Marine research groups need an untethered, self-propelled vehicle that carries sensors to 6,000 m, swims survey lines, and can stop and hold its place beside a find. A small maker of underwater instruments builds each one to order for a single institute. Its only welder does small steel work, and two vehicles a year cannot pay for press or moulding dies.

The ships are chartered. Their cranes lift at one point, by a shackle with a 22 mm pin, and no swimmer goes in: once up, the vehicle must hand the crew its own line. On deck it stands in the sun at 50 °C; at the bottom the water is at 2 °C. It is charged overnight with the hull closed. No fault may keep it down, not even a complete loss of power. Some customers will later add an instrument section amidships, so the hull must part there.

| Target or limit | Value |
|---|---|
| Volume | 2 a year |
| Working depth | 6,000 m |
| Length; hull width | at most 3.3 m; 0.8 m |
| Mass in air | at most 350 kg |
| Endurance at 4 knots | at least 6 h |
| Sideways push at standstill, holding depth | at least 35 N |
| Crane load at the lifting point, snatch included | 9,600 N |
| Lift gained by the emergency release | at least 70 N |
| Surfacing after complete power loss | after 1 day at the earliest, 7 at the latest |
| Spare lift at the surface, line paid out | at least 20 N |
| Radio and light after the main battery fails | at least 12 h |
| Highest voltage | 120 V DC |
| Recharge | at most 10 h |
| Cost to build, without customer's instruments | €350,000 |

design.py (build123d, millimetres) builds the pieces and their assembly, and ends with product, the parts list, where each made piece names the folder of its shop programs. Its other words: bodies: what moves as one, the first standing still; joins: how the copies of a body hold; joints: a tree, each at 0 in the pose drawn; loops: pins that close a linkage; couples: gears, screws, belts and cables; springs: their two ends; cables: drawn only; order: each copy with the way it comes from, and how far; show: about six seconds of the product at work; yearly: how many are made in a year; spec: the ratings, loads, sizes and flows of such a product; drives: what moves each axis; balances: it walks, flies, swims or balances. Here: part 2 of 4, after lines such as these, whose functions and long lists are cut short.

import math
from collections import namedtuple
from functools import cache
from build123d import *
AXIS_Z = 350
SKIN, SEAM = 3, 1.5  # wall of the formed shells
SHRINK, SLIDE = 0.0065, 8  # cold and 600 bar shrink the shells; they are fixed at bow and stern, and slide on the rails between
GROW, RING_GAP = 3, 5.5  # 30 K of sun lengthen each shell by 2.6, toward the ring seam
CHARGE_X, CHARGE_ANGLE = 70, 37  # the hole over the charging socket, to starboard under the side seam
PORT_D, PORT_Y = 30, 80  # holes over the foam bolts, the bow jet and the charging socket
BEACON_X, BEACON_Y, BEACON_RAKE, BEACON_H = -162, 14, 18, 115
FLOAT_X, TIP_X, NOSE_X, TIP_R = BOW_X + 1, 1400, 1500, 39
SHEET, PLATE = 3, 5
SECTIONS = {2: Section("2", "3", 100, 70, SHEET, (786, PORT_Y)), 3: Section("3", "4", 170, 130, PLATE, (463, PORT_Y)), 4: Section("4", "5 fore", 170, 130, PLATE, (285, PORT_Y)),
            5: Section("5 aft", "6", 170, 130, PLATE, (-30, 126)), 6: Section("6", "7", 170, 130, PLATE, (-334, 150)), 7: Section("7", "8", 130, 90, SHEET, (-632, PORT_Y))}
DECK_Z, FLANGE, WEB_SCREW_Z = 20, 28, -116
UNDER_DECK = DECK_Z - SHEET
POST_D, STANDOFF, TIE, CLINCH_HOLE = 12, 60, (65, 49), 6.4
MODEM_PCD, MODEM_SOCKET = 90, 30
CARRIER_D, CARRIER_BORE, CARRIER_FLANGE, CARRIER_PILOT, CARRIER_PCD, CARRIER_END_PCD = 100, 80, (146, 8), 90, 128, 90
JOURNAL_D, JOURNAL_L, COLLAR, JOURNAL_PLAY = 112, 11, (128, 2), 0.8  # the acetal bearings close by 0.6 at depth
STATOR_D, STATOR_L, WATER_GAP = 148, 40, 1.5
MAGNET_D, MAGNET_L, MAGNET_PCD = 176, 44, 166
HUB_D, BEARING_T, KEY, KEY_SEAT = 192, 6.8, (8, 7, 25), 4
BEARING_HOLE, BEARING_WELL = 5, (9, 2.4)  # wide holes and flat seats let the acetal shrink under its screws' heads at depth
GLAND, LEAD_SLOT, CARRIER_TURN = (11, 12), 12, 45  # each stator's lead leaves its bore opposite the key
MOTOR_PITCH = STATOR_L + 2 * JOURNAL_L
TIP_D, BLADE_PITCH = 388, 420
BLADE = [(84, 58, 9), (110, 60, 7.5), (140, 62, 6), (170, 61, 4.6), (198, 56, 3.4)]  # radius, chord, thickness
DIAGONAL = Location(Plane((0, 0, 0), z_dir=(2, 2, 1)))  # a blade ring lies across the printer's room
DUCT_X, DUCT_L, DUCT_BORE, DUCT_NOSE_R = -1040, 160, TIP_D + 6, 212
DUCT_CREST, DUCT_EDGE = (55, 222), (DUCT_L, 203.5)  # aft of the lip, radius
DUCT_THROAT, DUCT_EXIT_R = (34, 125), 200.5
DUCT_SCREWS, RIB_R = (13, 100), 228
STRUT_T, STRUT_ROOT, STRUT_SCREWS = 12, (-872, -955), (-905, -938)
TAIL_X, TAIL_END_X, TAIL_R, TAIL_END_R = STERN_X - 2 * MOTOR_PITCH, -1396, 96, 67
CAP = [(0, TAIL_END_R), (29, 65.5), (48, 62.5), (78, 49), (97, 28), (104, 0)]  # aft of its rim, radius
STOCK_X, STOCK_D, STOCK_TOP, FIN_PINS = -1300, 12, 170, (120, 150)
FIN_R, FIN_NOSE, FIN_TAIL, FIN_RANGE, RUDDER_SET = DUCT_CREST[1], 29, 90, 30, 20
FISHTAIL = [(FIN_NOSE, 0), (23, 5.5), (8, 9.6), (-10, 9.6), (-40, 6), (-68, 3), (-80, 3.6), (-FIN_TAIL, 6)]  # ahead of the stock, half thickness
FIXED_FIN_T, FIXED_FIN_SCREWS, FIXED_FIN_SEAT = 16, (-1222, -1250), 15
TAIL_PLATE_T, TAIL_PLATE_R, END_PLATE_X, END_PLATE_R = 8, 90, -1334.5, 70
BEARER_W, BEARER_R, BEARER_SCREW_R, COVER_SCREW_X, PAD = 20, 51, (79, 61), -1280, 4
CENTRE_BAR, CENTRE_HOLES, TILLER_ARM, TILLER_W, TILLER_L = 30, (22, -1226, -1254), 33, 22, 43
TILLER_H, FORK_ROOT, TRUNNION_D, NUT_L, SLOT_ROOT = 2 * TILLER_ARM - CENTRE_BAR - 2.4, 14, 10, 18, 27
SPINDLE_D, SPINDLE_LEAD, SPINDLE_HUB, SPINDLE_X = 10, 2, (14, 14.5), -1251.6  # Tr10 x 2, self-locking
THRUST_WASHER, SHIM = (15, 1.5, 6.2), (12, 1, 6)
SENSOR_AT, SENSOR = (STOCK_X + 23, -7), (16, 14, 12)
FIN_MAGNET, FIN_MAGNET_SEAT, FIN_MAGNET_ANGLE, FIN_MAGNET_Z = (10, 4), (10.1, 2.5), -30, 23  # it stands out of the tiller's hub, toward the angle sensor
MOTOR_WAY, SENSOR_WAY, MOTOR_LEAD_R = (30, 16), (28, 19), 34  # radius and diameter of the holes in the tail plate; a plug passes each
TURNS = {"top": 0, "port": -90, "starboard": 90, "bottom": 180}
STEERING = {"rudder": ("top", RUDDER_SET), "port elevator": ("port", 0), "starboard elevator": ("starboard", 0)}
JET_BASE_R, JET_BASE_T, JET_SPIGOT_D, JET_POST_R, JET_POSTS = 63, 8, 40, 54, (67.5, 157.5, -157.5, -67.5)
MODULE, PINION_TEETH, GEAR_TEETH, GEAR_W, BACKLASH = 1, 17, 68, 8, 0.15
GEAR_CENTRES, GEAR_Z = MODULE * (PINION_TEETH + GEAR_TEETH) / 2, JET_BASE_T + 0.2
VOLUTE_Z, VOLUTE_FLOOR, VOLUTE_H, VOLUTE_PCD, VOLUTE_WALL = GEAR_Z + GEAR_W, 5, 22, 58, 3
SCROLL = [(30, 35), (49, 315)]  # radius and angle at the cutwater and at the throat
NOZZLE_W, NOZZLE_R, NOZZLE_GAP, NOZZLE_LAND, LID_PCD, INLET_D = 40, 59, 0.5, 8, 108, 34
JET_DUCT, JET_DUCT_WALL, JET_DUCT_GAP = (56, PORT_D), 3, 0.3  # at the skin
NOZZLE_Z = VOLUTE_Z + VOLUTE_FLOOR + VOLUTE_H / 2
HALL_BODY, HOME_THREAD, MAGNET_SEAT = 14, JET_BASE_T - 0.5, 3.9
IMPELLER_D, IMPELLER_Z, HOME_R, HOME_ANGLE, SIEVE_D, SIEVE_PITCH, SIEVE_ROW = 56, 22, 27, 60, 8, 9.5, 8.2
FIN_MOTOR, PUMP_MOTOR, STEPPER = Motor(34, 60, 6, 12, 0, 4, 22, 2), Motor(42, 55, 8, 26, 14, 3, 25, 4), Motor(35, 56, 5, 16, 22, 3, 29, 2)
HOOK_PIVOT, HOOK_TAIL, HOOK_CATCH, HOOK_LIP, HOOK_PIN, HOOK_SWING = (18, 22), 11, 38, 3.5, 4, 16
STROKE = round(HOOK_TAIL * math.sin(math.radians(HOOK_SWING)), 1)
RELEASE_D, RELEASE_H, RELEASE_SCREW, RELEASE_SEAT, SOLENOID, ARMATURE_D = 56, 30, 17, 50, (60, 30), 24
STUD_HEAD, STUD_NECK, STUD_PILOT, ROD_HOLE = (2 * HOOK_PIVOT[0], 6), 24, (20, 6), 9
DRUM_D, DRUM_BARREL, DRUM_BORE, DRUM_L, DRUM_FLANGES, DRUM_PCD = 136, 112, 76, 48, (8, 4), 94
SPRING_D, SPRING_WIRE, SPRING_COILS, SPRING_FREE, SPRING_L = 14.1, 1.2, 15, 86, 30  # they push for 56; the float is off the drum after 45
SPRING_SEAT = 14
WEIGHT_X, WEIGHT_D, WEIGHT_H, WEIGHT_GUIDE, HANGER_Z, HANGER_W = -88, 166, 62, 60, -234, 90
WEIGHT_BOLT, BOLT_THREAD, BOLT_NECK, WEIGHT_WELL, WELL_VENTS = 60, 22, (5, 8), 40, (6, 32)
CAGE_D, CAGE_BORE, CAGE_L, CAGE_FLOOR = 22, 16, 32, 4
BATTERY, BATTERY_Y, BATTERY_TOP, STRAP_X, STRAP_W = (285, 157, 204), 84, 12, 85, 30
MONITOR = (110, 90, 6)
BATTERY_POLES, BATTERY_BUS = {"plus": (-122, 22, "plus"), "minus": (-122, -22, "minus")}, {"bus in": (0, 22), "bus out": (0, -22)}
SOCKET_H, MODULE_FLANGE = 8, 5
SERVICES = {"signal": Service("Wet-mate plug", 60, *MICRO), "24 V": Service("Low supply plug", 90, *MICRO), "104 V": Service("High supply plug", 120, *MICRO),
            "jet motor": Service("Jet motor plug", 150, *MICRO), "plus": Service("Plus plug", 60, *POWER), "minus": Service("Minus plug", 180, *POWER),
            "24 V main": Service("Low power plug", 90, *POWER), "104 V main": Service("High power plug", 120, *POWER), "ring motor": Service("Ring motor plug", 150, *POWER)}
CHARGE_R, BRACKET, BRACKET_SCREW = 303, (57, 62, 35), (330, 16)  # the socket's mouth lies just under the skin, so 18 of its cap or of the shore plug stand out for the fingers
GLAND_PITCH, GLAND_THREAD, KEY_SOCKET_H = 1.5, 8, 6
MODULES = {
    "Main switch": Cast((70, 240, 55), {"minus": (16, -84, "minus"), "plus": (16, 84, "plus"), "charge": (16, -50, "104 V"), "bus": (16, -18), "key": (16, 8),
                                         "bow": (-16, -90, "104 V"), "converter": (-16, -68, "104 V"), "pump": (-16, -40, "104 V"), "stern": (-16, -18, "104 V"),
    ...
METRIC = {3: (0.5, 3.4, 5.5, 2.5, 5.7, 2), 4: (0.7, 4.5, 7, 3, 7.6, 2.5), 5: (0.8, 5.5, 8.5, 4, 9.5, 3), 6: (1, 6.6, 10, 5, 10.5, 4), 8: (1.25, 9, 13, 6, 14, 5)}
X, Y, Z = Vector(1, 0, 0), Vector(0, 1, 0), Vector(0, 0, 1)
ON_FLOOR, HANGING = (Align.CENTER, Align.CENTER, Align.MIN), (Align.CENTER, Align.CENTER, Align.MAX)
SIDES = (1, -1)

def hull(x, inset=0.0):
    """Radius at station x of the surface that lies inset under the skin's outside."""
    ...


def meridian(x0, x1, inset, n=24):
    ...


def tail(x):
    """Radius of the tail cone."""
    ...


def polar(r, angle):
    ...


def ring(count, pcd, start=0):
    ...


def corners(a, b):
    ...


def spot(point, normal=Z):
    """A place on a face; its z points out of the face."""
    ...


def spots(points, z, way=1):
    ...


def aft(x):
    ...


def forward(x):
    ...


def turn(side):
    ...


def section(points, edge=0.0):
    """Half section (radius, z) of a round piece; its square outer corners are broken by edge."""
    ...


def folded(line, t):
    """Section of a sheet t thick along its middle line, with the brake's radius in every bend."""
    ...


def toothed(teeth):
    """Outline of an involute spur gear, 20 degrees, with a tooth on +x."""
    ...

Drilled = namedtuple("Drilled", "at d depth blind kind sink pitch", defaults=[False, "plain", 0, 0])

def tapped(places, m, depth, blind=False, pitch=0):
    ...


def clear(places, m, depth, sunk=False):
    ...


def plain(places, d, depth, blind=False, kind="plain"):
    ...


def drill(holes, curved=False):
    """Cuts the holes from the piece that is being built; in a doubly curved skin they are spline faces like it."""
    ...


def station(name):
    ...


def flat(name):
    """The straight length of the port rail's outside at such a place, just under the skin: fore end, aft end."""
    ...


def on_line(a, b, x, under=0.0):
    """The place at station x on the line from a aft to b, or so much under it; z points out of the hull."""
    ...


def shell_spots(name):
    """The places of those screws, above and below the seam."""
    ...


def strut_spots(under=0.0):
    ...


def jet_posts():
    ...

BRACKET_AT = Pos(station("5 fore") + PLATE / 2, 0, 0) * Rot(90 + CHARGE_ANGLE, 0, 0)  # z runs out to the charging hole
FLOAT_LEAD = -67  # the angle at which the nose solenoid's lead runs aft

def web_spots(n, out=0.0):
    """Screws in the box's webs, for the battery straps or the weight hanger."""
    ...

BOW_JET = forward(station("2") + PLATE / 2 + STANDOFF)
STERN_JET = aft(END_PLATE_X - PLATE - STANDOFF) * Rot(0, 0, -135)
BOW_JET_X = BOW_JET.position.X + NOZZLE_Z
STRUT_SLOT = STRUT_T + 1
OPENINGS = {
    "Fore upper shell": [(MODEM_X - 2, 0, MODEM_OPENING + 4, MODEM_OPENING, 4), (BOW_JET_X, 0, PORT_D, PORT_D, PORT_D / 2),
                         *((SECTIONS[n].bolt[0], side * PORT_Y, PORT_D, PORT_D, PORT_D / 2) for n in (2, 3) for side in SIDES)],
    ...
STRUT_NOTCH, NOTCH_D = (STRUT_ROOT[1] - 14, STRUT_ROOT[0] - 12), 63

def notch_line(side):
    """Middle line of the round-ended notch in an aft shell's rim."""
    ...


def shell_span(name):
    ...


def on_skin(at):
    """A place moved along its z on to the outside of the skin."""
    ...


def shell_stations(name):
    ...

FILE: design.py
def shell_screws(stations):
    return [on_skin(at) for upper, lower in map(shell_spots, stations) for at in (upper, Rot(180, 0, 0) * lower)]


def sieve(name):
    """The small holes that let the bow jet out at the side seams and the keel."""
    row = lambda count: [BOW_JET_X + SIEVE_PITCH * (k - (count - 1) / 2) for k in range(count)]
    holes = [(x, side, 6.5 + SIEVE_ROW * k) for side in SIDES for k in range(3) for x in row(3 - k % 2)]
    places = [spot((x, side * hull(x), off), Y * side) for x, side, off in holes]
    if "lower" in name:
        places += [spot((x, side * off, hull(x))) for x, side, off in holes]
    return [on_skin(at) * Pos(0, 0, 2) for at in places]


def shell_holes(name):
    holes = clear(shell_screws(shell_stations(name)), 4, SKIN + 1, True)
    if name.startswith("Fore"):
        holes += plain(sieve(name), SIEVE_D, SKIN + 5)
    if name == "Fore lower shell":
        holes += plain([Rot(CHARGE_ANGLE - 90, 0, 0) * Pos(CHARGE_X, 0, hull(CHARGE_X) + 1)], PORT_D, SKIN + 3)
    return holes


@cache
def make_shell(name):
    x0, x1 = shell_span(name)
    with BuildPart() as shell:
        with BuildSketch():
            with BuildLine():
                outside, inside = meridian(x0, x1, 0), meridian(x0, x1, SKIN)
                add([outside, inside])
                Line(outside @ 0, inside @ 0)
                Line(outside @ 1, inside @ 1)
            make_face()
        revolve(axis=Axis.X, revolution_arc=180)
        split(bisect_by=Plane.XY.offset(SEAM / 2))
        with BuildSketch():
            for x, y, length, width, radius in OPENINGS[name]:
                with Locations((x, y)):
                    Circle(radius) if 2 * radius == width else RectangleRounded(length, width, radius)
        extrude(amount=AXIS_Z + 1, mode=Mode.SUBTRACT)
        if name.startswith("Aft"):  # the side struts come out through the seam
            with BuildSketch():
                for side in SIDES:
                    SlotArc(Edge.make_line(*notch_line(side)), NOTCH_D)
            extrude(amount=STRUT_SLOT / 2, mode=Mode.SUBTRACT)
        drill(shell_holes(name), curved=True)
    return shell.part


# ================================================================ main drive
CARRIER_L = 2 * MOTOR_PITCH - 0.3  # short of the stack, so that the tail plate clamps the journals and stators
KEY_Z = (MOTOR_PITCH / 2, 3 * MOTOR_PITCH / 2)
LEAD_SLOT_Z = (KEY_Z[0] - 1, CARRIER_L + LEAD_SLOT)


def carrier_holes():
    return tapped(spots(ring(8, CARRIER_PCD, 22.5), 0), 6, CARRIER_FLANGE[1]) + tapped(spots(ring(4, CARRIER_END_PCD, CARRIER_TURN), CARRIER_L), 5, 10, True)


@cache
def make_carrier():
    """The hollow axle of both propellers; it carries the tail and passes its leads."""
    bore, r, flange, back, pilot = CARRIER_BORE / 2, CARRIER_D / 2 - 0.03, CARRIER_FLANGE[0] / 2, -CARRIER_FLANGE[1], CARRIER_PILOT / 2 - 0.15
    with BuildPart() as carrier:
        revolve(section([(bore, back - 4), (pilot, back - 4), (pilot, back), (flange, back), (flange, 0), (r, 0), (r, CARRIER_L), (bore, CARRIER_L)], 0.8), Axis.Z)
        with BuildSketch(Plane.YZ.offset(CARRIER_D / 2 - KEY_SEAT)):  # DIN 6885 keyways
            with Locations(*((0, z) for z in KEY_Z)):
                SlotOverall(KEY[2], KEY[0], 90)
        extrude(amount=KEY[1], mode=Mode.SUBTRACT)
        with BuildSketch(Plane.YZ):  # open to the end, so that each stator slides on with its lead
            SlotArc(Edge.make_line(*((0, z) for z in LEAD_SLOT_Z)), LEAD_SLOT)
        extrude(amount=-CARRIER_D / 2, mode=Mode.SUBTRACT)
        drill(carrier_holes())
    return carrier.part


@cache
def make_key():
    with BuildPart() as key:
        with BuildSketch(Plane.YZ):
            SlotOverall(KEY[2], KEY[0], 90)
        extrude(amount=KEY[1])
    return key.part


@cache
def make_journal():
    """A sleeve with a thrust collar; the rotor's bearing runs on it in seawater."""
    bore, r = CARRIER_D / 2, (JOURNAL_D - JOURNAL_PLAY) / 2
    with BuildPart() as journal:
        revolve(section([(bore, 0), (COLLAR[0] / 2, 0), (COLLAR[0] / 2, COLLAR[1]), (r, COLLAR[1]), (r, JOURNAL_L), (bore, JOURNAL_L)], 0.5), Axis.Z)
    return journal.part


@cache
def make_stator():
    with BuildPart() as stator:
        revolve(section([(CARRIER_D / 2, -STATOR_L / 2), (STATOR_D / 2, -STATOR_L / 2), (STATOR_D / 2, STATOR_L / 2), (CARRIER_D / 2, STATOR_L / 2)], 1), Axis.Z)
        Box(CARRIER_D / 2 - KEY_SEAT + KEY[1] + 0.3, KEY[0] + 0.04, STATOR_L, align=(Align.MIN, Align.CENTER, Align.CENTER), mode=Mode.SUBTRACT)
        with Locations(spot((GLAND[1] - CARRIER_D / 2, 0, 0), -X)):
            Cylinder(GLAND[0] / 2, GLAND[1] + 1, align=ON_FLOOR)
    return stator.part


def magnet_ring_holes():
    return tapped([at for side in SIDES for at in spots(ring(6, MAGNET_PCD), side * MAGNET_L / 2, side)], 4, 11)


@cache
def make_magnet_ring():
    bore = STATOR_D / 2 + WATER_GAP
    with BuildPart() as magnets:
        revolve(section([(bore, -MAGNET_L / 2), (MAGNET_D / 2, -MAGNET_L / 2), (MAGNET_D / 2, MAGNET_L / 2), (bore, MAGNET_L / 2)], 0.5), Axis.Z)
        with PolarLocations(MAGNET_D / 2, 3, 30):  # splines for the blade ring
            Box(6, 10, MAGNET_L, mode=Mode.SUBTRACT)
        drill(magnet_ring_holes())
    return magnets.part


BEARING_SCREWS = ring(6, MAGNET_PCD)


def bearing_holes():
    cooling = plain(spots(ring(3, 140, 30), BEARING_T), 6, BEARING_T + 1.5)  # the sea flows through to the stator
    return plain(spots(BEARING_SCREWS, BEARING_T), BEARING_HOLE, BEARING_T) + cooling


@cache
def make_rotor_bearing():
    bore, pilot = JOURNAL_D / 2, STATOR_D / 2 + WATER_GAP - 0.05
    with BuildPart() as bearing:
        revolve(section([(bore, -1.5), (pilot, -1.5), (pilot, 0), (HUB_D / 2, 0), (HUB_D / 2, BEARING_T), (bore, BEARING_T)], 0.5), Axis.Z)
        with Locations(*spots(BEARING_SCREWS, BEARING_T)):
            Cylinder(BEARING_WELL[0] / 2, BEARING_WELL[1], align=HANGING, mode=Mode.SUBTRACT)
        drill(bearing_holes())
    return bearing.part


def blade_section(radius, chord, thick, hand):
    """A cambered foil at the pitch angle of its radius; the water flows toward +z."""
    angle = math.atan(BLADE_PITCH / (2 * math.pi * radius))
    along, across = Vector(0, hand * math.cos(angle), math.sin(angle)), Vector(0, hand * math.sin(angle), -math.cos(angle))
    shape = [(0.01, 0.2), (0.08, 0.6), (0.35, 1), (0.7, 0.72), (1, 0.3)]
    point = lambda s, h: X * radius + along * chord * (s - 0.5) + across * (0.14 * chord * s * (1 - s) + h * thick / 2)
    points = [point(s, h) for s, h in shape[::-1]] + [point(s, -h) for s, h in shape]
    return Face(Wire([Edge.make_spline(points), Edge.make_line(points[-1], points[0])]))


@cache
def make_blade_ring(blades, hand):
    with BuildPart() as propeller:
        blade = loft([DIAGONAL * blade_section(*row, hand) for row in BLADE], mode=Mode.PRIVATE)
        with Locations(DIAGONAL):
            Cylinder(HUB_D / 2, MAGNET_L - 0.2)
        add([DIAGONAL * Rot(0, 0, 360 * k / blades) * DIAGONAL.inverse() * blade for k in range(blades)])
        with Locations(DIAGONAL):
            Cylinder(TIP_D / 2, MAGNET_L + 10, mode=Mode.INTERSECT)
            Cylinder(MAGNET_D / 2 + 0.2, MAGNET_L + 10, mode=Mode.SUBTRACT)
            with PolarLocations(MAGNET_D / 2, 3, 30):
                Box(5.2, 9.7, MAGNET_L - 0.2)
    return propeller.part


def duct_section():
    """(aft of the lip, radius): a nozzle with a bell mouth and a parallel throat."""
    with BuildSketch() as foil:
        with BuildLine():
            throat = Line(*((x, DUCT_BORE / 2) for x in DUCT_THROAT))
            for x, r in (DUCT_CREST, (DUCT_THROAT[0], DUCT_BORE / 2)):
                Bezier((0, DUCT_NOSE_R), (0, r), (x, r), weights=[1, math.sqrt(0.5), 1])  # a quarter of an ellipse
            TangentArc(DUCT_CREST, DUCT_EDGE, tangent=(1, 0))
            TangentArc(throat @ 1, (DUCT_L, DUCT_EXIT_R), tangent=(1, 0))
            Line((DUCT_L, DUCT_EXIT_R), DUCT_EDGE)
        make_face()
    return foil.sketch


def duct_holes():
    places = lambda x: [turn(side) * spot((x, 0, DUCT_CREST[1])) for side in TURNS]
    return clear(places(DUCT_SCREWS[0]), 5, 25) + tapped(places(DUCT_SCREWS[1]), 5, 26)


DUCT_AT = Pos(DUCT_X, 0, 0) * Rot(0, 0, 180)


@cache
def make_duct():
    with BuildPart() as duct:
        revolve(Rot(45, 0, 0) * duct_section(), Axis.X)
        drill(duct_holes())
    return duct.part


def strut_holes():
    return tapped([Rot(90, 0, 0) * at * Rot(180, 0, 0) for at in strut_spots()], 5, 12, True) + tapped([spot((DUCT_X - DUCT_SCREWS[0], 0, 204))], 5, 24)


@cache
def make_strut():
    """A swept bar from the stern frame up into the duct's mouth."""
    root = [on_line(flat("8")[1], flat("9")[0], x).position for x in STRUT_ROOT]
    with BuildPart() as strut:
        with BuildSketch(Plane.XZ):
            Polygon(root[0], (root[0].X, hull(root[0].X) + 1), (DUCT_X + 8, 225), (DUCT_X + 0.1, 225), (DUCT_X + 0.1, DUCT_NOSE_R), (DUCT_X - 24, DUCT_NOSE_R), (DUCT_X - 24, 182), (DUCT_X, 182),
                    (root[1].X, hull(root[1].X) + 4), root[1], align=None)
            add(Pos(DUCT_X + 0.3, -0.05) * Rot(0, 180, 0) * duct_section(), mode=Mode.SUBTRACT)
        extrude(amount=STRUT_T / 2, both=True)
        drill(strut_holes())
    return strut.part


# ================================================================ tail
PLATE_FACE = TAIL_X - TAIL_PLATE_T
FIN_MOTOR_AT = Pos(0, TILLER_ARM, TILLER_ARM) * aft(PLATE_FACE - FIN_MOTOR.length) * Rot(0, 0, 45)
CENTRE_SCREWS = [(8, 8), (-8, -8)]
SENSOR_LEAD = (SENSOR_AT[1], CENTRE_BAR / 2 + 7)


def tail_plate_spots():
    """Countersunk screws from the front of the tail plate, in hull coordinates."""
    front = lambda y, z, x=TAIL_X: spot((x, y, z), X)
    motors = [turn(side) * FIN_MOTOR_AT * at for side, _ in STEERING.values() for at in spots(ring(2, FIN_MOTOR.pcd, 90), -FIN_MOTOR.length - TAIL_PLATE_T, -1)]
    return {"bearers": [turn(side) * front(0, BEARER_SCREW_R[0]) for side in TURNS], "bar": [front(y, z, TAIL_X + 3) for y, z in CENTRE_SCREWS], "motors": motors}


def tail_plate_holes():
    home, screws, deep = aft(TAIL_X).inverse(), tail_plate_spots(), TAIL_PLATE_T + 3
    holes = clear([home * at for at in screws["bearers"] + screws["bar"]], 5, deep, True) + clear([home * at for at in screws["motors"]], 4, deep, True)
    for (r, d), start in ((MOTOR_WAY, 45), (SENSOR_WAY, 0)):
        holes += plain(spots(ring(4, 2 * r, start), TAIL_PLATE_T), d, deep)
    return holes + clear(spots(ring(4, CARRIER_END_PCD), TAIL_PLATE_T), 5, TAIL_PLATE_T)


@cache
def make_tail_plate():
    pilot = CARRIER_BORE / 2 - 0.03
    with BuildPart() as plate:
        revolve(section([(0, -3), (pilot, -3), (pilot, 0), (TAIL_PLATE_R, 0), (TAIL_PLATE_R, TAIL_PLATE_T), (0, TAIL_PLATE_T)], 0.5), Axis.Z)
        drill(tail_plate_holes())
    return plate.part


def bearer_holes():
    top = lambda x: spot((x, 0, tail(x) - PAD + 0.5))
    return (tapped([spot((PLATE_FACE, 0, BEARER_SCREW_R[0]), X), spot((END_PLATE_X, 0, BEARER_SCREW_R[1]), -X)], 5, 14, True)
            + tapped([top(x) for x in FIXED_FIN_SCREWS], 5, 21) + tapped([top(COVER_SCREW_X)], 4, 10, True) + plain([spot((STOCK_X, 0, BEARER_R), -Z)], 14, 28, kind="reamed"))


@cache
def make_bearer():
    """One of four bars under the tail covers; it carries a stock's bush and a fixed fin."""
    with BuildPart() as bearer:
        with BuildSketch(Plane.XZ) as side:
            Polygon((PLATE_FACE, 68), (PLATE_FACE, tail(PLATE_FACE) - PAD), (END_PLATE_X, tail(END_PLATE_X) - PAD), (END_PLATE_X, BEARER_R),
                    (STOCK_X + 18, BEARER_R), (STOCK_X + 42, 68), align=None)
            fillet([v for v in side.vertices() if END_PLATE_X + 1 < v.X < PLATE_FACE - 1], 10)
        extrude(amount=BEARER_W / 2, both=True)
        drill(bearer_holes())
    return bearer.part


def centre_bar_holes():
    half, (d, *stations), sides = CENTRE_BAR / 2, CENTRE_HOLES, ("top", "port")
    return (plain([turn(side) * spot((STOCK_X, 0, half)) for side in sides], STOCK_D + 2, CENTRE_BAR, kind="reamed")
            + plain([turn(side) * spot((x, 0, half)) for side, x in zip(sides, stations)], d, CENTRE_BAR)
            + tapped([spot((PLATE_FACE, y, z), X) for y, z in CENTRE_SCREWS] + [spot((END_PLATE_X, 0, 0), -X)], 5, 16, True)
            + tapped([turn(side) * spot((*SENSOR_AT, half)) for side, _ in STEERING.values()], 4, 9.5, True))


@cache
def make_centre_bar():
    """It holds the inner bushes of all three stocks. It is of titanium like the bearers, so inner and outer bushes stay in line at depth."""
    with BuildPart() as bar:
        with BuildSketch(Plane.YZ.offset(END_PLATE_X)):
            Rectangle(CENTRE_BAR, CENTRE_BAR)
        extrude(amount=PLATE_FACE - END_PLATE_X)
        drill(centre_bar_holes())
    return bar.part


END_PLATE_AT = STERN_JET * Pos(0, 0, -STANDOFF - PLATE)


def end_plate_spots():
    return [spot((END_PLATE_X - PLATE, y, z), -X) for y, z in ring(4, 2 * BEARER_SCREW_R[1]) + [(0, 0)]]


def end_plate_holes():
    home = END_PLATE_AT.inverse()
    bushes = [home * turn(side) * spot((END_PLATE_X, TILLER_ARM, TILLER_ARM), X) for side, _ in STEERING.values()]
    return clear([home * at for at in end_plate_spots()] + spots(jet_posts(), 0, -1), 5, PLATE, True) + plain(bushes, 8, PLATE, kind="reamed")


@cache
def make_end_plate():
    with BuildPart() as plate:
        with BuildSketch():
            Circle(END_PLATE_R)
            with Locations((41, 0)):  # the stern jet's leads pass here
                SlotOverall(60, 30, 90, mode=Mode.SUBTRACT)
        extrude(amount=PLATE)
        drill(end_plate_holes())
    return plate.part


@cache
def make_bush(bore, length):
    """A moulded polymer bush, flange on z = 0."""
    outside, flange = bore / 2 + 1, bore / 2 + (4 if bore > 8 else 3)
    with BuildPart() as bush:
        revolve(section([(bore / 2, 1), (flange, 1), (flange, 0), (outside, 0), (outside, 1.8 - length), (outside - 0.45, 1 - length), (bore / 2, 1 - length)]), Axis.Z)
    return bush.part


def stock_span(through):
    return (-STOCK_TOP if through else STOCK_D / 2 + 1.5), STOCK_TOP


def stock_holes(through):
    across = [spot((0, STOCK_D / 2, side * r), Y) for side in SIDES[:1 + through] for r in FIN_PINS]
    return plain(across + [spot((STOCK_D / 2, 0, TILLER_ARM), X)], 4, STOCK_D)


@cache
def make_stock(through):
    """The rudders share one stock that goes right through; each elevator has its own."""
    (z0, z1), r = stock_span(through), STOCK_D / 2 - 0.06
    with BuildPart() as stock:
        revolve(section([(0, z0), (r, z0), (r, z1), (0, z1)], 0.8), Axis.Z)
        drill(stock_holes(through))
    return stock.part


TILLER_MAGNET = spot((*polar(TILLER_W / 2, FIN_MAGNET_ANGLE), FIN_MAGNET_Z - TILLER_ARM), Vector(*polar(1, FIN_MAGNET_ANGLE)))


def tiller_holes():
    return plain([spot((0, 0, TILLER_H / 2))], STOCK_D, TILLER_H, kind="reamed") + plain([spot((TILLER_W / 2, 0, 0), X)], 4, TILLER_W)


@cache
def make_tiller():
    """A fork with two slots: the nut's trunnions slide in them as it swings."""
    with BuildPart() as tiller:
        with BuildSketch():
            Circle(TILLER_W / 2)
            Rectangle(TILLER_W, TILLER_L, align=(Align.CENTER, Align.MIN))
        extrude(amount=TILLER_H / 2, both=True)
        with Locations((0, FORK_ROOT, 0)):
            Box(TILLER_W, TILLER_L, NUT_L + 0.4, align=(Align.CENTER, Align.MIN, Align.CENTER), mode=Mode.SUBTRACT)
        with Locations((0, SLOT_ROOT, 0)):
            Box(TRUNNION_D, TILLER_L, TILLER_H, align=(Align.CENTER, Align.MIN, Align.CENTER), mode=Mode.SUBTRACT)
        with Locations(TILLER_MAGNET):
            Cylinder(FIN_MAGNET_SEAT[0] / 2, FIN_MAGNET_SEAT[1], align=HANGING, mode=Mode.SUBTRACT)
        drill(tiller_holes())
    return tiller.part


def nut_holes():
    return tapped([spot((TILLER_W / 2, 0, 0), X)], SPINDLE_D, TILLER_W, pitch=SPINDLE_LEAD)


@cache
def make_spindle_nut():
    pin, r, a, b = TRUNNION_D / 2 - 0.04, TILLER_W / 2, NUT_L / 2, TILLER_H / 2 - 0.5
    with BuildPart() as nut:
        revolve(section([(0, -b), (pin, -b), (pin, -a), (r, -a), (r, a), (pin, a), (pin, b), (0, b)], 0.5), Axis.Z)
        drill(nut_holes())
    return nut.part


SPINDLE_L, SET_SCREW_Z = SPINDLE_X - END_PLATE_X + PLATE, 6
SPINDLE_THREAD, SPINDLE_RELIEF = (SPINDLE_HUB[1] + 4, SPINDLE_L - PLATE - 1.1 - SHIM[1]), SPINDLE_D - 2.6


def spindle_holes():
    return plain([spot((0, 0, 0), -Z)], FIN_MOTOR.shaft, 11.5, True, "reamed") + tapped([spot((SPINDLE_HUB[0] / 2, 0, SET_SCREW_Z), X)], 4, 4.5)


@cache
def make_spindle():
    hub, (a, b), r, relief, journal = SPINDLE_HUB[0] / 2, SPINDLE_THREAD, SPINDLE_D / 2, SPINDLE_RELIEF / 2, 2.97
    with BuildPart() as spindle:
        revolve(section([(0, 0), (hub - 0.5, 0), (hub, 0.5), (hub, SPINDLE_HUB[1]), (relief, SPINDLE_HUB[1]), (relief, a), (r, a), (r, b - 1.2), (r - 1.2, b), (journal, b),
                         (journal, SPINDLE_L - 0.5), (journal - 0.5, SPINDLE_L), (0, SPINDLE_L)]), Axis.Z)
        drill(spindle_holes() + [Drilled(spot((0, 0, SPINDLE_L)), 0.2, 1.45, True, sink=3)])  # with the centre that it is turned on
    return spindle.part


@cache
def make_fin_sensor():
    with BuildPart() as sensor:
        Box(*SENSOR, align=ON_FLOOR)
        fillet(sensor.edges().filter_by(Axis.Z), 2)
        drill(clear([spot((0, 0, SENSOR[2]))], 4, SENSOR[2]))
    return sensor.part


def fin_holes():
    return plain([spot((0, 0, tail(STOCK_X) + 1), -Z)], STOCK_D, STOCK_TOP + 3 - tail(STOCK_X), True, "reamed") + plain([spot((0, 10, r), Y) for r in FIN_PINS], 4, 20)


@cache
def make_fin():
    """Rudder or elevator, about its stock. The fishtail section narrows, then flares at the trailing edge."""
    root = lambda x: (x, tail(STOCK_X + x) + 2)
    with BuildPart() as fin:
        with BuildSketch():
            with BuildLine():
                skin = Spline(*FISHTAIL[::-1], *((x, -y) for x, y in FISHTAIL[1:]))
                Line(skin @ 0, skin @ 1)
            make_face()
        extrude(amount=FIN_R)
        fillet([e for e in fin.edges().group_by(Axis.Z)[-1] if e.geom_type != GeomType.LINE], 1.5)
        with BuildSketch(Plane.XZ):
            Polygon((FIN_NOSE + 1, 0), root(FIN_NOSE + 1), root(-FIN_TAIL - 1), (-FIN_TAIL - 1, 0), align=None)
        extrude(amount=STOCK_D, both=True, mode=Mode.SUBTRACT)
        drill(fin_holes())
    return fin.part


def fixed_fin_spots():
    return [spot((x, 0, round(tail(x)) + FIXED_FIN_SEAT)) for x in FIXED_FIN_SCREWS]


def rib_spots():
    return [spot((DUCT_X - x, 0, RIB_R)) for x in DUCT_SCREWS]


@cache
def make_fixed_fin():
    """It stands between the duct and the moving fin, and its rib runs forward over the duct."""
    nose, end, half = DUCT_X - DUCT_L - 0.3, STOCK_X + FIN_NOSE + 2, FIXED_FIN_T / 2
    with BuildPart() as fin:
        with BuildSketch():
            with BuildLine():
                Spline((nose - 22, half), (nose - 7, 0.72 * half), (nose, 0), (nose - 7, -0.72 * half), (nose - 22, -half), tangents=[(1, 0), (-1, 0)])
                Polyline((nose - 22, -half), (end, -half), (end, half), (nose - 22, half))
            make_face()
        extrude(amount=RIB_R)
        with Locations((end, 0, DUCT_EXIT_R)):
            Box(DUCT_X - 2 - end, FIXED_FIN_T, RIB_R - DUCT_EXIT_R, align=(Align.MIN, Align.CENTER, Align.MIN))
        with BuildSketch(Plane((DUCT_X, 0, 0), x_dir=-X, z_dir=Y)):  # the room of the duct
            add(duct_section())
            Polygon((0, 0), (DUCT_L + 0.3, 0), (DUCT_L + 0.3, DUCT_EDGE[1]), DUCT_EDGE, (DUCT_L / 2, 205), (10, 210), (0, 210), align=None)
        extrude(amount=FIXED_FIN_T, both=True, mode=Mode.SUBTRACT)
        with Locations(aft(TAIL_X)):
            Cone(TAIL_R, TAIL_END_R, TAIL_X - TAIL_END_X, align=ON_FLOOR, rotation=(0, 0, 90), mode=Mode.SUBTRACT)
        with Locations(*fixed_fin_spots()):
            Cylinder(5, RIB_R, align=ON_FLOOR, mode=Mode.SUBTRACT)
        drill(clear(fixed_fin_spots(), 5, FIXED_FIN_SEAT + 2) + clear(rib_spots(), 5, 15, True))
    return fin.part


COVER_SCREW = spot((COVER_SCREW_X, 0, tail(COVER_SCREW_X) - 0.6))


@cache
def make_tail_cover():
    """Half of the tail cone. Flats inside lie on the bearers."""
    ends = (TAIL_X + 1, TAIL_END_X - 1)
    with BuildPart() as room:
        loft([Plane.YZ.offset(x) * Face(Wire.make_circle(tail(x) - SKIN)) for x in ends], ruled=True)
        loft([Plane.YZ.offset(x) * Face.make_rect(2 * (tail(x) - PAD), 2 * (tail(x) - PAD)) for x in ends], ruled=True, mode=Mode.INTERSECT)
    with BuildPart() as cover:
        with Locations(aft(TAIL_X)):
            Cone(TAIL_R, TAIL_END_R, TAIL_X - TAIL_END_X, align=ON_FLOOR, rotation=(0, 0, 180))
        add(room.part, mode=Mode.SUBTRACT)
        split(bisect_by=Plane.XY.offset(0.25))
        sides = [turn(side) for side in ("top", "port", "starboard")]
        drill(plain([side * spot((STOCK_X, 0, tail(STOCK_X) + 1)) for side in sides], STOCK_D + 1, 7)
              + clear([side * spot((x, 0, tail(x) + 1)) for side in sides for x in FIXED_FIN_SCREWS], 5, 6) + clear([COVER_SCREW], 4, PAD, True))
    return cover.part


# ================================================================ hover jets; z runs from the motors to the inlet
def rim_spots(r):
    return [spot((*polar(r, angle), JET_BASE_T / 2), Vector(*polar(1, angle))) for angle in range(45, 360, 90)]


def stepper_screws():
    return [(GEAR_CENTRES + x, y) for x, y in ring(2, STEPPER.pcd, 90)]


SPIGOT_TOP, KEEPER_T = VOLUTE_Z + 0.3, 2
RIM_SCREW_R = JET_BASE_R + 3.2


def jet_base_holes():
    return (clear(spots(jet_posts(), JET_BASE_T), 5, JET_BASE_T, True) + clear(spots(stepper_screws(), JET_BASE_T), 3, JET_BASE_T, True)
            + clear(spots(ring(4, PUMP_MOTOR.pcd, 45), SPIGOT_TOP), 3, SPIGOT_TOP) + plain([spot((GEAR_CENTRES, 0, 0), -Z)], STEPPER.pilot, JET_BASE_T)
            + tapped(rim_spots(JET_BASE_R), 3, 8, True) + tapped([spot((*polar(HOME_R, HOME_ANGLE), 0), -Z)], 6, JET_BASE_T))


@cache
def make_jet_base():
    bore, spigot = PUMP_MOTOR.pilot / 2, JET_SPIGOT_D / 2 - 0.07
    with BuildPart() as base:
        revolve(section([(bore, 0), (JET_BASE_R, 0), (JET_BASE_R, JET_BASE_T), (spigot, JET_BASE_T), (spigot, SPIGOT_TOP), (bore, SPIGOT_TOP)], 0.5), Axis.Z)
        drill(jet_base_holes())
    return base.part


GEAR_MAGNET = spot((*polar(HOME_R, HOME_ANGLE - 45), 0), -Z)
VOLUTE_SCREWS, LID_SCREWS = ring(3, VOLUTE_PCD, 90), ring(4, LID_PCD, 45)


def gear_holes():
    return tapped(spots(VOLUTE_SCREWS, GEAR_W), 3, GEAR_W) + plain([GEAR_MAGNET], MAGNET_SEAT, 2.5, True)


@cache
def make_swivel_gear():
    bore = JET_SPIGOT_D / 2
    with BuildPart() as gear:
        extrude(toothed(GEAR_TEETH), GEAR_W, dir=Z)
        revolve(section([(0, 0), (bore + 0.5, 0), (bore, 0.5), (bore, GEAR_W - 0.5), (bore + 0.5, GEAR_W), (0, GEAR_W)]), Axis.Z, mode=Mode.SUBTRACT)
        drill(gear_holes())
    return gear.part


PINION_HUB = (13, 6)


def pinion_holes():
    return tapped([spot((PINION_HUB[0] / 2, 0, -PINION_HUB[1] / 2), X)], 3, 4.5)


@cache
def make_pinion():
    with BuildPart() as pinion:
        extrude(toothed(PINION_TEETH), GEAR_W, dir=Z)
        Cylinder(PINION_HUB[0] / 2, PINION_HUB[1], align=HANGING)
        Hole(STEPPER.shaft / 2)
        drill(pinion_holes())
    return pinion.part


def keeper_holes():
    return clear(spots(ring(4, PUMP_MOTOR.pcd, 45), KEEPER_T), 3, KEEPER_T)


@cache
def make_gear_keeper():
    with BuildPart() as keeper:
        with BuildSketch():
            Circle(JET_SPIGOT_D / 2 + 4)
            Circle(PUMP_MOTOR.pilot / 2, mode=Mode.SUBTRACT)
        extrude(amount=KEEPER_T)
        drill(keeper_holes())
    return keeper.part

VOLUTE_TOP = VOLUTE_FLOOR + VOLUTE_H


def scroll(wall):
    """Points on the spiral from the cutwater to the throat."""
    (r0, a0), (r1, a1) = SCROLL
    return [polar(r0 + wall + (r1 - r0) * k / 8, a0 + (a1 - a0) * k / 8) for k in range(9)]


def volute_outline(wall):
    """The chamber widens round the impeller toward a radial mouth on +x, which has a sealing land on each side."""
    half, points = NOZZLE_W / 2 + NOZZLE_LAND * bool(wall), scroll(wall)
    lip = math.sqrt(NOZZLE_R ** 2 - half ** 2) - 1
    with BuildSketch() as plan:
        with BuildLine():
            Spline(*points)
            Polyline(points[-1], (lip, -half), (NOZZLE_R + 3, -half), (NOZZLE_R + 3, half), (lip, half), points[0])
        make_face()
        if wall:
            with PolarLocations(LID_PCD / 2 - 12, len(LID_SCREWS), 45):
                SlotCenterToCenter(24, 9)
            Circle(NOZZLE_R, mode=Mode.INTERSECT)
    return plan.sketch


def volute_holes():
    return plain(spots(LID_SCREWS, VOLUTE_TOP), 2.2, 9, True)


@cache
def make_volute():
    with BuildPart() as volute:
        extrude(Pos(0, 0, 1.2) * volute_outline(VOLUTE_WALL), VOLUTE_TOP - 1.2, dir=Z)
        Cylinder(VOLUTE_PCD / 2 + 3.4, 2, align=ON_FLOOR)
        extrude(Pos(0, 0, VOLUTE_FLOOR) * volute_outline(0), VOLUTE_H, dir=Z, mode=Mode.SUBTRACT)
        Hole(JET_SPIGOT_D / 2 + 4.5)
        drill(clear(spots(VOLUTE_SCREWS, VOLUTE_FLOOR), 3, VOLUTE_FLOOR, True) + volute_holes())
    return volute.part


LID_T = 3


def lid_holes():
    return clear(spots(LID_SCREWS, LID_T), 3, LID_T)


@cache
def make_volute_lid():
    with BuildPart() as lid:
        extrude(volute_outline(VOLUTE_WALL), LID_T, dir=Z)
        Hole(INLET_D / 2)
        drill(lid_holes())
    return lid.part


@cache
def make_impeller():
    """Six swept-back vanes on a disc; the hub has a D-bore for the shaft's flat."""
    top, r, hub = PUMP_MOTOR.reach - IMPELLER_Z + 3, IMPELLER_D / 2, 16
    with BuildPart() as impeller:
        with BuildSketch(Plane.XY.offset(2)):
            with PolarLocations(0, 6):
                SlotArc(Edge.make_three_point_arc(polar(14, 0), polar(21, -22), polar(r - 1.2, -41)), 2.2)
        extrude(amount=VOLUTE_Z + VOLUTE_TOP - IMPELLER_Z - 2.6)
        revolve(section([(0, -hub), (6.5, -hub), (6.5, 0), (r, 0), (r, 2.5), (12, 2.5), (6, top), (0, top)]), Axis.Z)
        with BuildSketch(Plane.XY.offset(-hub)):
            Circle(PUMP_MOTOR.shaft / 2 + 0.1)
            with Locations((shaft_flat(PUMP_MOTOR) + 0.1, 0)):
                Rectangle(2, PUMP_MOTOR.shaft, align=(Align.MIN, Align.CENTER), mode=Mode.SUBTRACT)
        extrude(amount=hub + top - 3, mode=Mode.SUBTRACT)
        drill(clear([spot((0, 0, top))], 3, 3))
    return impeller.part


@cache
def make_hall_sensor(thread):
    with BuildPart() as sensor:
        revolve(section([(0, -HALL_BODY), (4, -HALL_BODY), (4, 0), (3, 0), (3, thread), (0, thread)], 0.4), Axis.Z)
    return sensor.part


@cache
def make_jet_guide():
    """Four closed ducts that lead the bow jet from the volute's mouth to the skin."""
    seat, close, top = JET_BASE_R + 0.2, NOZZLE_R + NOZZLE_GAP, NOZZLE_Z + JET_DUCT[1] / 2 + JET_DUCT_WALL + 0.5
    edge = lambda z: hull(BOW_JET.position.X + z, SKIN + JET_DUCT_GAP)
    with BuildPart() as guide:
        Cylinder(RIM_SCREW_R, top, align=ON_FLOOR)
        for wall, mode in ((JET_DUCT_WALL, Mode.ADD), (0, Mode.SUBTRACT)):
            for angle in range(0, 360, 90):
                for r, (width, height), radius in ((NOZZLE_R - 8 + wall, (NOZZLE_W, VOLUTE_H), 2), (edge(NOZZLE_Z - JET_DUCT[1] / 2 - JET_DUCT_WALL), JET_DUCT, 6)):
                    with BuildSketch(Plane((*polar(r + 0.5 * (not wall), angle), NOZZLE_Z), polar(1, angle + 90), polar(1, angle))):
                        RectangleRounded(width + 2 * wall, height + 2 * wall, radius + wall)
                loft(ruled=True, mode=mode)
        Cone(edge(0), edge(top), top, align=ON_FLOOR, rotation=(0, 0, 45), mode=Mode.INTERSECT)
        revolve(section([(0, 0), (seat + 0.8, 0), (seat, 0.8), (seat, JET_BASE_T + 2), (close, VOLUTE_Z), (close, top), (0, top)]), Axis.Z, mode=Mode.SUBTRACT)
        drill(clear(rim_spots(RIM_SCREW_R), 3, 3, True))
    return guide.part


CAP_AT = STERN_JET * Pos(0, 0, STERN_JET.position.X - TAIL_END_X + 0.5)


@cache
def make_tail_cap():
    """The round end of the tail: the jet leaves through a band of small holes, and draws through those in the tip."""
    start = CAP_AT.position.X - STERN_JET.position.X
    seat, close = JET_BASE_R + 0.2, NOZZLE_R + NOZZLE_GAP
    inside = [(close, start + VOLUTE_Z + VOLUTE_TOP + LID_T + 0.3), (46, 77), (26, 94.5), (0, 101)]
    with BuildPart() as cap:
        with BuildSketch(Plane.XZ):
            with BuildLine():
                Spline(*((r, z) for z, r in CAP), tangents=[(-0.06, 1), (-1, 0)])
                Spline(*inside, tangents=[(-0.26, 1), (-1, 0)])
                Polyline((TAIL_END_R, 0), (seat + 0.8, 0), (seat, 0.8), (seat, start + JET_BASE_T + 2), (close, start + VOLUTE_Z), inside[0])
                Line(inside[-1], (0, CAP[-1][0]))
            make_face()
        revolve(axis=Axis.Z)
        band = [spot((*polar(TAIL_END_R, angle), start + NOZZLE_Z + SIEVE_ROW * (row - 1)), Vector(*polar(1, angle))) for row in range(3) for angle in (9 * (k + row / 2) for k in range(40))]
        tip = spots([p for k in (1, 2, 3) for p in ring(6 * k, 16 * k, 10)], CAP[-1][0])
        drill(plain(band, SIEVE_D, 8) + plain(tip, 6, 12) + clear([Pos(0, 0, start) * at for at in rim_spots(RIM_SCREW_R)], 3, 3, True))
    return cap.part


def motor_holes(motor):
    """The tapped holes of a motor: in its front face if it has a pilot there, else in its base."""
    points = ring(motor.screws, motor.pcd, 180 / motor.screws)
    return tapped(spots(points, 0) if motor.pilot else spots(points, -motor.length, -1), motor.screw, 9)


@cache
def make_motor(motor):
    r, shaft, drum = motor.d / 2, motor.shaft / 2 + 0.03, motor.d / 4 + 0.5
    with BuildPart() as case:
        revolve(section([(0, -motor.length), (r, -motor.length), (r, 0), (0, 0)], 1), Axis.Z)
        if motor.pilot:
            Cylinder(motor.pilot / 2 - 0.03, 1.5, align=ON_FLOOR)
        revolve(section([(0, 2), (shaft, 2), (shaft, -12), (drum, -12), (drum, 12 - motor.length), (0, 12 - motor.length)]), Axis.Z, mode=Mode.SUBTRACT)
        drill(motor_holes(motor))
    return case.part


def shaft_flat(motor):
    return motor.shaft / 2 - (1 if motor.shaft > 6 else 0.5)


def shaft_holes(motor):
    return tapped([spot((0, 0, motor.reach))], 3, 7) if motor == PUMP_MOTOR else []


@cache
def make_motor_rotor(motor):
    shaft, drum = motor.shaft / 2 - 0.01, motor.d / 4
    with BuildPart() as rotor:
        revolve(section([(0, motor.reach), (shaft, motor.reach), (shaft, -12.1), (drum, -12.1), (drum, 12.1 - motor.length), (0, 12.1 - motor.length)], 0.3), Axis.Z)
        with Locations((shaft_flat(motor), 0, 3)):  # the flat that takes the torque
            Box(1, motor.shaft, motor.reach, align=(Align.MIN, Align.CENTER, Align.MIN), mode=Mode.SUBTRACT)
        if shaft_holes(motor):
            drill(shaft_holes(motor))
    return rotor.part


# ================================================================ releases; z runs from the mounting plate to what is let go
NOSE_RELEASE = forward(station("1") + PLATE / 2)
KEEL_RELEASE = Pos(WEIGHT_X, 0, HANGER_Z) * Rot(0, 180, 0)
RELEASE_SCREWS, RELEASE_SCREW_Z, HOOK_PIN_L = ring(2, 2 * RELEASE_SCREW, 90), 12, 40


def release_body_holes():
    return plain([spot((side * HOOK_PIVOT[0], HOOK_PIN_L / 2 + 3, HOOK_PIVOT[1]), Y) for side in SIDES], HOOK_PIN - 0.05, HOOK_PIN_L + 6, kind="reamed")


@cache
def make_release_body():
    with BuildPart() as body:
        revolve(section([(10, 0), (RELEASE_D / 2, 0), (RELEASE_D / 2, RELEASE_H), (10, RELEASE_H)], 1), Axis.Z)
        with Locations((0, 0, HOOK_PIVOT[1] - 10)):
            Box(RELEASE_D, PLATE + 0.6, RELEASE_H, align=ON_FLOOR, mode=Mode.SUBTRACT)
        with Locations(*spots(RELEASE_SCREWS, RELEASE_H)):
            CounterBoreHole(METRIC[4][1] / 2, 4, RELEASE_H - RELEASE_SCREW_Z)
        drill(release_body_holes())
    return body.part


def hook_holes():
    return plain([spot((0, PLATE / 2, 0), Y)], HOOK_PIN + 0.1, PLATE, kind="reamed")


@cache
def make_hook():
    """A bell crank about its pin. The stud's rim lies in line with the pin, so the solenoid meets only friction, 0.3 at the lips and 0.5 at pins and tails.
    With its return spring that is 60 N under the weight; it gives 180 N at 24 V, and 125 N when the reserve is down to 20."""
    catch = HOOK_CATCH - HOOK_PIVOT[1]
    with BuildPart() as hook:
        with BuildSketch(Plane.XZ):
            Polygon((5, -3.3), (11, 10), (11, catch + 6), (8, catch + 9), (4, catch + 9), (-HOOK_LIP, catch + 2), (-HOOK_LIP, catch), (3, catch), (3, 12), (-4.5, 3.9), align=None)
            Circle(6)
            Rectangle(HOOK_TAIL, 4.4, align=(Align.MAX, Align.CENTER))
            with Locations((-HOOK_TAIL, 0)):
                Circle(3)
        extrude(amount=PLATE / 2, both=True)
        drill(hook_holes())
    return hook.part


SOLENOID_SOCKET = Rot(0, 0, 90 + FLOAT_LEAD) * Pos(SOLENOID[0] / 2, 0, -PLATE - SOLENOID[1] / 2) * Rot(0, -90, 0)


def solenoid_holes():
    return tapped(spots(RELEASE_SCREWS, -PLATE), 4, 10)


@cache
def make_solenoid():
    r, back = SOLENOID[0] / 2, -PLATE - SOLENOID[1]
    with BuildPart() as coil:
        revolve(section([(0, back), (r, back), (r, -PLATE), (3.25, -PLATE), (3.25, -9), (ARMATURE_D / 2 + 0.25, -9), (ARMATURE_D / 2 + 0.25, back + 3), (0, back + 3)], 0.3), Axis.Z)
        with Locations(SOLENOID_SOCKET):
            Cylinder(7, 3, align=ON_FLOOR)
        sockets("Release solenoid")
        drill(solenoid_holes())
    return coil.part


@cache
def make_plunger():
    """The armature, with a grooved head for the hooks' tails; a spring inside the solenoid holds it back."""
    z, back = HOOK_PIVOT[1], 3 - PLATE - SOLENOID[1]
    with BuildPart() as plunger:
        revolve(section([(0, back), (ARMATURE_D / 2, back), (ARMATURE_D / 2, -9 - STROKE), (3, -9 - STROKE), (3, z - 5.1), (9, z - 5.1), (9, z - 3.1), (3, z - 3.1), (3, z + 3.1), (9, z + 3.1), (9, z + 5.1), (0, z + 5.1)]), Axis.Z)
    return plunger.part


STUD_FACE = HOOK_CATCH - 0.15 - STUD_HEAD[1]


def stud_holes():
    return tapped([spot((0, 0, RELEASE_SEAT + STUD_PILOT[1]))], 8, RELEASE_SEAT + STUD_PILOT[1] - STUD_FACE)


@cache
def make_catch_stud():
    head, neck, pilot, under, end = STUD_HEAD[0] / 2, STUD_NECK / 2, STUD_PILOT[0] / 2 - 0.1, STUD_FACE + STUD_HEAD[1], RELEASE_SEAT + STUD_PILOT[1]
    with BuildPart() as stud:
        revolve(section([(0, STUD_FACE), (head - 3, STUD_FACE), (head, STUD_FACE + 3), (head, under), (neck, under), (neck, RELEASE_SEAT), (pilot, RELEASE_SEAT), (pilot, end), (0, end)], 0.3), Axis.Z)
        drill(stud_holes())
    return stud.part


LINE_WAY, LINE_SLOT = Pos(0, 0, DRUM_L) * Rot(0, 0, 45), (6, 5)


def drum_holes():
    """The last 3 mm of each spring's pocket grip its end coil, so it stays when the float goes."""
    pockets, depth = spots(ring(2, DRUM_PCD, 90), DRUM_L), SPRING_L - RELEASE_SEAT + DRUM_L
    return tapped(spots(ring(2, DRUM_PCD), 0, -1), 5, 14, True) + plain(pockets, SPRING_SEAT, depth, True) + plain(pockets, SPRING_SEAT + 0.5, depth - 3, True)


@cache
def make_line_drum():
    """It holds the recovery line and the springs, and centres the nose float."""
    bore, r, barrel, a, b = DRUM_BORE / 2, DRUM_D / 2 - 0.2, DRUM_BARREL / 2, DRUM_FLANGES[0], DRUM_L - DRUM_FLANGES[1]
    with BuildPart() as drum:
        revolve(section([(bore, 0), (r, 0), (r, a), (barrel, a), (barrel, b), (r, b), (r, DRUM_L - 1), (r - 1, DRUM_L), (bore, DRUM_L)]), Axis.Z)
        with Locations(LINE_WAY):  # the line's end passes here, to the float's stud
            Box(DRUM_D / 2, LINE_SLOT[0], LINE_SLOT[1], align=(Align.MIN, Align.CENTER, Align.MAX), mode=Mode.SUBTRACT)
        drill(drum_holes())
    return drum.part


@cache
def make_line():
    a, b = DRUM_FLANGES[0] + 0.2, DRUM_L - DRUM_FLANGES[1] - 0.2
    with BuildPart() as coil:
        revolve(section([(DRUM_BARREL / 2, a), (DRUM_D / 2 - 2, a), (DRUM_D / 2 - 2, b), (DRUM_BARREL / 2, b)], 1), Axis.Z)
    return coil.part


@cache
def make_spring():
    with BuildPart() as spring:
        Cylinder(SPRING_D / 2, SPRING_L, align=ON_FLOOR)
        Hole(SPRING_D / 2 - SPRING_WIRE)
    return spring.part


NOSE_Z = NOSE_RELEASE.position.X
TIP_PILOT, FLOAT_ROD = (30, 8), 190


@cache
def make_nose_float():
    base, floor, top = FLOAT_X - NOSE_Z, RELEASE_SEAT, TIP_X - NOSE_Z
    stud, tip = floor + STUD_PILOT[1] + 1, top - TIP_PILOT[1] - 1
    with BuildPart() as body:
        with BuildSketch(Plane.XZ):
            with BuildLine():
                skin = ThreePointArc((hull(FLOAT_X), base), (73.5, (base + top) / 2), (TIP_R, top))
                Polyline(skin @ 1, (TIP_PILOT[0] / 2, top), (TIP_PILOT[0] / 2, tip), (ROD_HOLE / 2, tip), (ROD_HOLE / 2, stud), (STUD_PILOT[0] / 2, stud), (STUD_PILOT[0] / 2, floor),
                         (DRUM_D / 2, floor), (DRUM_D / 2, base + 2), (DRUM_D / 2 + 2, base), skin @ 0)
            make_face()
        revolve(axis=Axis.Z)
    return body.part


def nose_tip_holes():
    return tapped([spot((0, 0, -TIP_PILOT[1]), -Z)], 8, 28, True)


@cache
def make_nose_tip():
    pilot, length, ball = TIP_PILOT[0] / 2 - 0.1, NOSE_X - TIP_X, 16
    shoulder = Vector(0, length - ball) + Vector(*polar(ball, 15.5))
    with BuildPart() as tip:
        with BuildSketch(Plane.XZ):
            with BuildLine():
                Polyline((0, length), (0, -TIP_PILOT[1]), (pilot - 1, -TIP_PILOT[1]), (pilot, 1 - TIP_PILOT[1]), (pilot, 0), (TIP_R, 0), shoulder)
                RadiusArc(shoulder, (0, length), -ball)
            make_face()
        revolve(axis=Axis.Z)
        drill(nose_tip_holes())
    return tip.part


WEIGHT_GUIDES, WEIGHT_SCREW_Z = ring(2, 2 * WEIGHT_GUIDE, 90), RELEASE_SEAT + WEIGHT_H - 14
CAGE_Z = WEIGHT_SCREW_Z - CAGE_L


def weight_holes():
    """The guide posts end in blind holes, so no screw can lock the weight; on deck a cradle bears it from below."""
    guides, vents = spots(WEIGHT_GUIDES, RELEASE_SEAT, -1), spots(ring(4, WELL_VENTS[1], 45), RELEASE_SEAT, -1)
    return plain(guides, POST_D + 3, STANDOFF - RELEASE_SEAT + 0.3, True) + plain(vents, WELL_VENTS[0], CAGE_Z - RELEASE_SEAT)


@cache
def make_drop_weight():
    """Its domed face closes the opening in the belly. It hangs from the stud on a magnesium bolt, new for each dive, which the sea parts in three days
    if the solenoid hasn't let go. The bolt stands in an open well; four vents let the water through and the gas out."""
    r, top, crown, stud = WEIGHT_D / 2, RELEASE_SEAT, RELEASE_SEAT + WEIGHT_H, RELEASE_SEAT + STUD_PILOT[1] + 1
    with BuildPart() as weight:
        with BuildSketch(Plane.XZ):
            with BuildLine():
                dome = TangentArc((WEIGHT_WELL / 2 + 4, crown), (r, crown - 10), tangent=(1, 0))
                Polyline(dome @ 1, (r, top + 2), (r - 2, top), (STUD_PILOT[0] / 2, top), (STUD_PILOT[0] / 2, stud), (ROD_HOLE / 2, stud),
                         (ROD_HOLE / 2, CAGE_Z), (WEIGHT_WELL / 2, CAGE_Z), (WEIGHT_WELL / 2, crown), dome @ 0)
            make_face()
        revolve(axis=Axis.Z)
        drill(weight_holes())
    return weight.part


def cage_holes():
    return plain([spot((*polar(CAGE_D / 2, angle), (CAGE_L - CAGE_FLOOR) / 2), Vector(*polar(1, angle))) for angle in (45, 135)], ROD_HOLE, CAGE_D)


@cache
def make_cathode_cage():
    """It stands on the floor of the weight's well; four windows lie round the bolt's neck."""
    r, bore, floor = CAGE_D / 2, CAGE_BORE / 2, CAGE_L - CAGE_FLOOR
    with BuildPart() as cage:
        revolve(section([(bore, 0), (r - 0.5, 0), (r, 0.5), (r, CAGE_L - 0.5), (r - 0.5, CAGE_L), (ROD_HOLE / 2, CAGE_L), (ROD_HOLE / 2, floor), (bore, floor)]), Axis.Z)
        drill(cage_holes())
    return cage.part


@cache
def make_corroding_bolt():
    (d, length), z = BOLT_NECK, -(CAGE_L + CAGE_FLOOR) / 2
    with BuildPart() as bolt:
        add(make_screw(f"ISO4762 M8x{WEIGHT_BOLT}"))
        revolve(section([(d / 2, z - length / 2), (d / 2 + 2, z - length / 2 - 2), (d / 2 + 2, z + length / 2 + 2), (d / 2, z + length / 2)]), Axis.Z, mode=Mode.SUBTRACT)
    return bolt.part


def hanger_holes():
    legs = [Pos(-WEIGHT_X, 0, 0) * at for at in web_spots(5, PLATE)]
    return clear(legs, 5, PLATE) + clear(spots(RELEASE_SCREWS, HANGER_Z + PLATE), 4, PLATE) + clear(spots(WEIGHT_GUIDES, HANGER_Z + PLATE), 5, PLATE)


@cache
def make_weight_hanger():
    y, z, top = SECTIONS[5].half + PLATE / 2, HANGER_Z + PLATE / 2, WEB_SCREW_Z + 14
    with BuildPart() as hanger:
        extrude(Plane.YZ * folded([(-y, top), (-y, z), (y, z), (y, top)], PLATE), HANGER_W / 2, both=True)
        with Locations((0, 0, z)):
            Cylinder(10, PLATE, mode=Mode.SUBTRACT)
            with GridLocations(0, 230, 1, 2):
                Cylinder(25, PLATE, mode=Mode.SUBTRACT)
        with Locations((0, 0, -172)):
            Cylinder(25, 2 * y + PLATE, rotation=(90, 0, 0), mode=Mode.SUBTRACT)
        drill(hanger_holes())
    return hanger.part


# ================================================================ equipment
def under(table, z):
    return {name: (Pos(x, y, z), *(service or ["signal"])) for name, (x, y, *service) in table.items()}


BEACON_FOOT, BEACON_NECK = (24, 18, 46), 22
MAST_SOCKETS, MAST_SOCKET_SEAT = {"Aerial socket": 1, "Flasher socket": -1}, 9
SOCKETS = {  # of each unit: where they hang, and their service
    **{name: under(cast.sockets, -cast.size[2]) for name, cast in MODULES.items()},
    "Battery": {**under(BATTERY_POLES, -BATTERY[2]), **under(BATTERY_BUS, -BATTERY[2] - MONITOR[2])},
    "Acoustic modem": under({"data": (0, MODEM_SOCKET)}, 0),
    "Release solenoid": {"coil": (SOLENOID_SOCKET, "24 V")},
    "Beacon aerial": under({"power": (0, (PLATE + BEACON_FOOT[1]) / 2 - BEACON_Y, "24 V")}, -BEACON_NECK - BEACON_FOOT[2]),
    "Aerial socket": under({"data": (0, 0)}, 0), "Flasher socket": under({"power": (0, 0, "24 V")}, 0), "Key socket": under({"key": (0, 0)}, -KEY_SOCKET_H)}


def sockets(unit):
    """Adds a unit's wet-mate sockets, each with its two key slots, to the piece that is being built."""
    for at, service in SOCKETS[unit].values():
        _, key, d, nose, _ = SERVICES[service]
        with Locations(at):
            Cylinder(d / 2 - 0.5, SOCKET_H, align=HANGING)
            Cylinder(nose / 2, SOCKET_H, align=HANGING, mode=Mode.SUBTRACT)
            with Locations(Rot(0, 0, 0), Rot(0, 0, key)):
                Box(nose / 2 + 1.2, 2.2, SOCKET_H, align=(Align.MIN, Align.CENTER, Align.MAX), mode=Mode.SUBTRACT)


@cache
def make_plug(service):
    _, key, d, nose, length = SERVICES[service]
    r, tip = d / 2, nose / 2
    with BuildPart() as plug:
        revolve(section([(0, SOCKET_H - 1), (tip - 0.5, SOCKET_H - 1), (tip, SOCKET_H - 1.5), (tip, 0), (r, 0), (r, 10 - length), (r - 1, 9 - length), (0.7 * r, -length), (0, -length)]), Axis.Z)
        with Locations(Rot(0, 0, 0), Rot(0, 0, key)):
            Box(tip + 1, 2, SOCKET_H - 2, align=(Align.MIN, Align.CENTER, Align.MIN))
    return plug.part


def on_web(n, x, side, z, angle=0):
    return Pos(x, side * SECTIONS[n].half, z) * Rot(90 * side, 0, angle)


CHARGE_SEAT = Pos(CHARGE_X + (SLIDE - GROW) / 2 - BRACKET_AT.position.X, 0, CHARGE_R) * Rot(180, 0, 0)
MODULE_AT = {
    "Bladder": [on_web(6, -346, side, -70, 90) for side in (-1, 1)], "Main switch": [Pos(-19, 0, UNDER_DECK)], "Charging socket": [BRACKET_AT * CHARGE_SEAT],
    "Converter": [Pos(-124, -86, UNDER_DECK)], "Reserve battery": [Pos(-124, 86, UNDER_DECK)],
    "Navigation unit": [Pos(-270, 88, UNDER_DECK)], "Computer": [Pos(-408, 86, UNDER_DECK)], "Buoyancy pump": [Pos(-428, -88, UNDER_DECK)],
    "Motor driver": [Pos(-700, side * 60, UNDER_DECK) for side in (-1, 1)], "Bow driver": [Pos(920, 0, UNDER_DECK)],
    "Depth sensor": [Pos(1000, -51, UNDER_DECK), on_web(7, -570, 1, -50)], "Stern driver": [Pos(station("8") - PLATE / 2, 0, -62) * Rot(0, 90, 0)],
}


def module_feet(name):
    length, width, _ = MODULES[name].size
    return spots(corners(length / 2 - 8, width / 2 - 8), -MODULE_FLANGE, -1)


def module_spots(name):
    return [at * foot for at in MODULE_AT[name] for foot in module_feet(name)]


@cache
def make_module(name):
    """A unit cast in silicone on a carrier plate, which lies against z = 0."""
    (length, width, height), _, nipples = MODULES[name]
    with BuildPart() as module:
        with BuildSketch():
            RectangleRounded(length, width - 32, 20 if name == "Bladder" else 8)
        extrude(amount=-height)
        fillet(module.edges().group_by(Axis.Z)[0], 15 if name == "Bladder" else 4)
        with BuildSketch():
            RectangleRounded(length + 2, width, 6)
        extrude(amount=-MODULE_FLANGE)
        sockets(name)
        for x, y in nipples.values():
            with Locations((x, y, -height)):
                Cylinder(5, SOCKET_H, align=HANGING)
        drill(clear(module_feet(name), 3, MODULE_FLANGE))
    return module.part
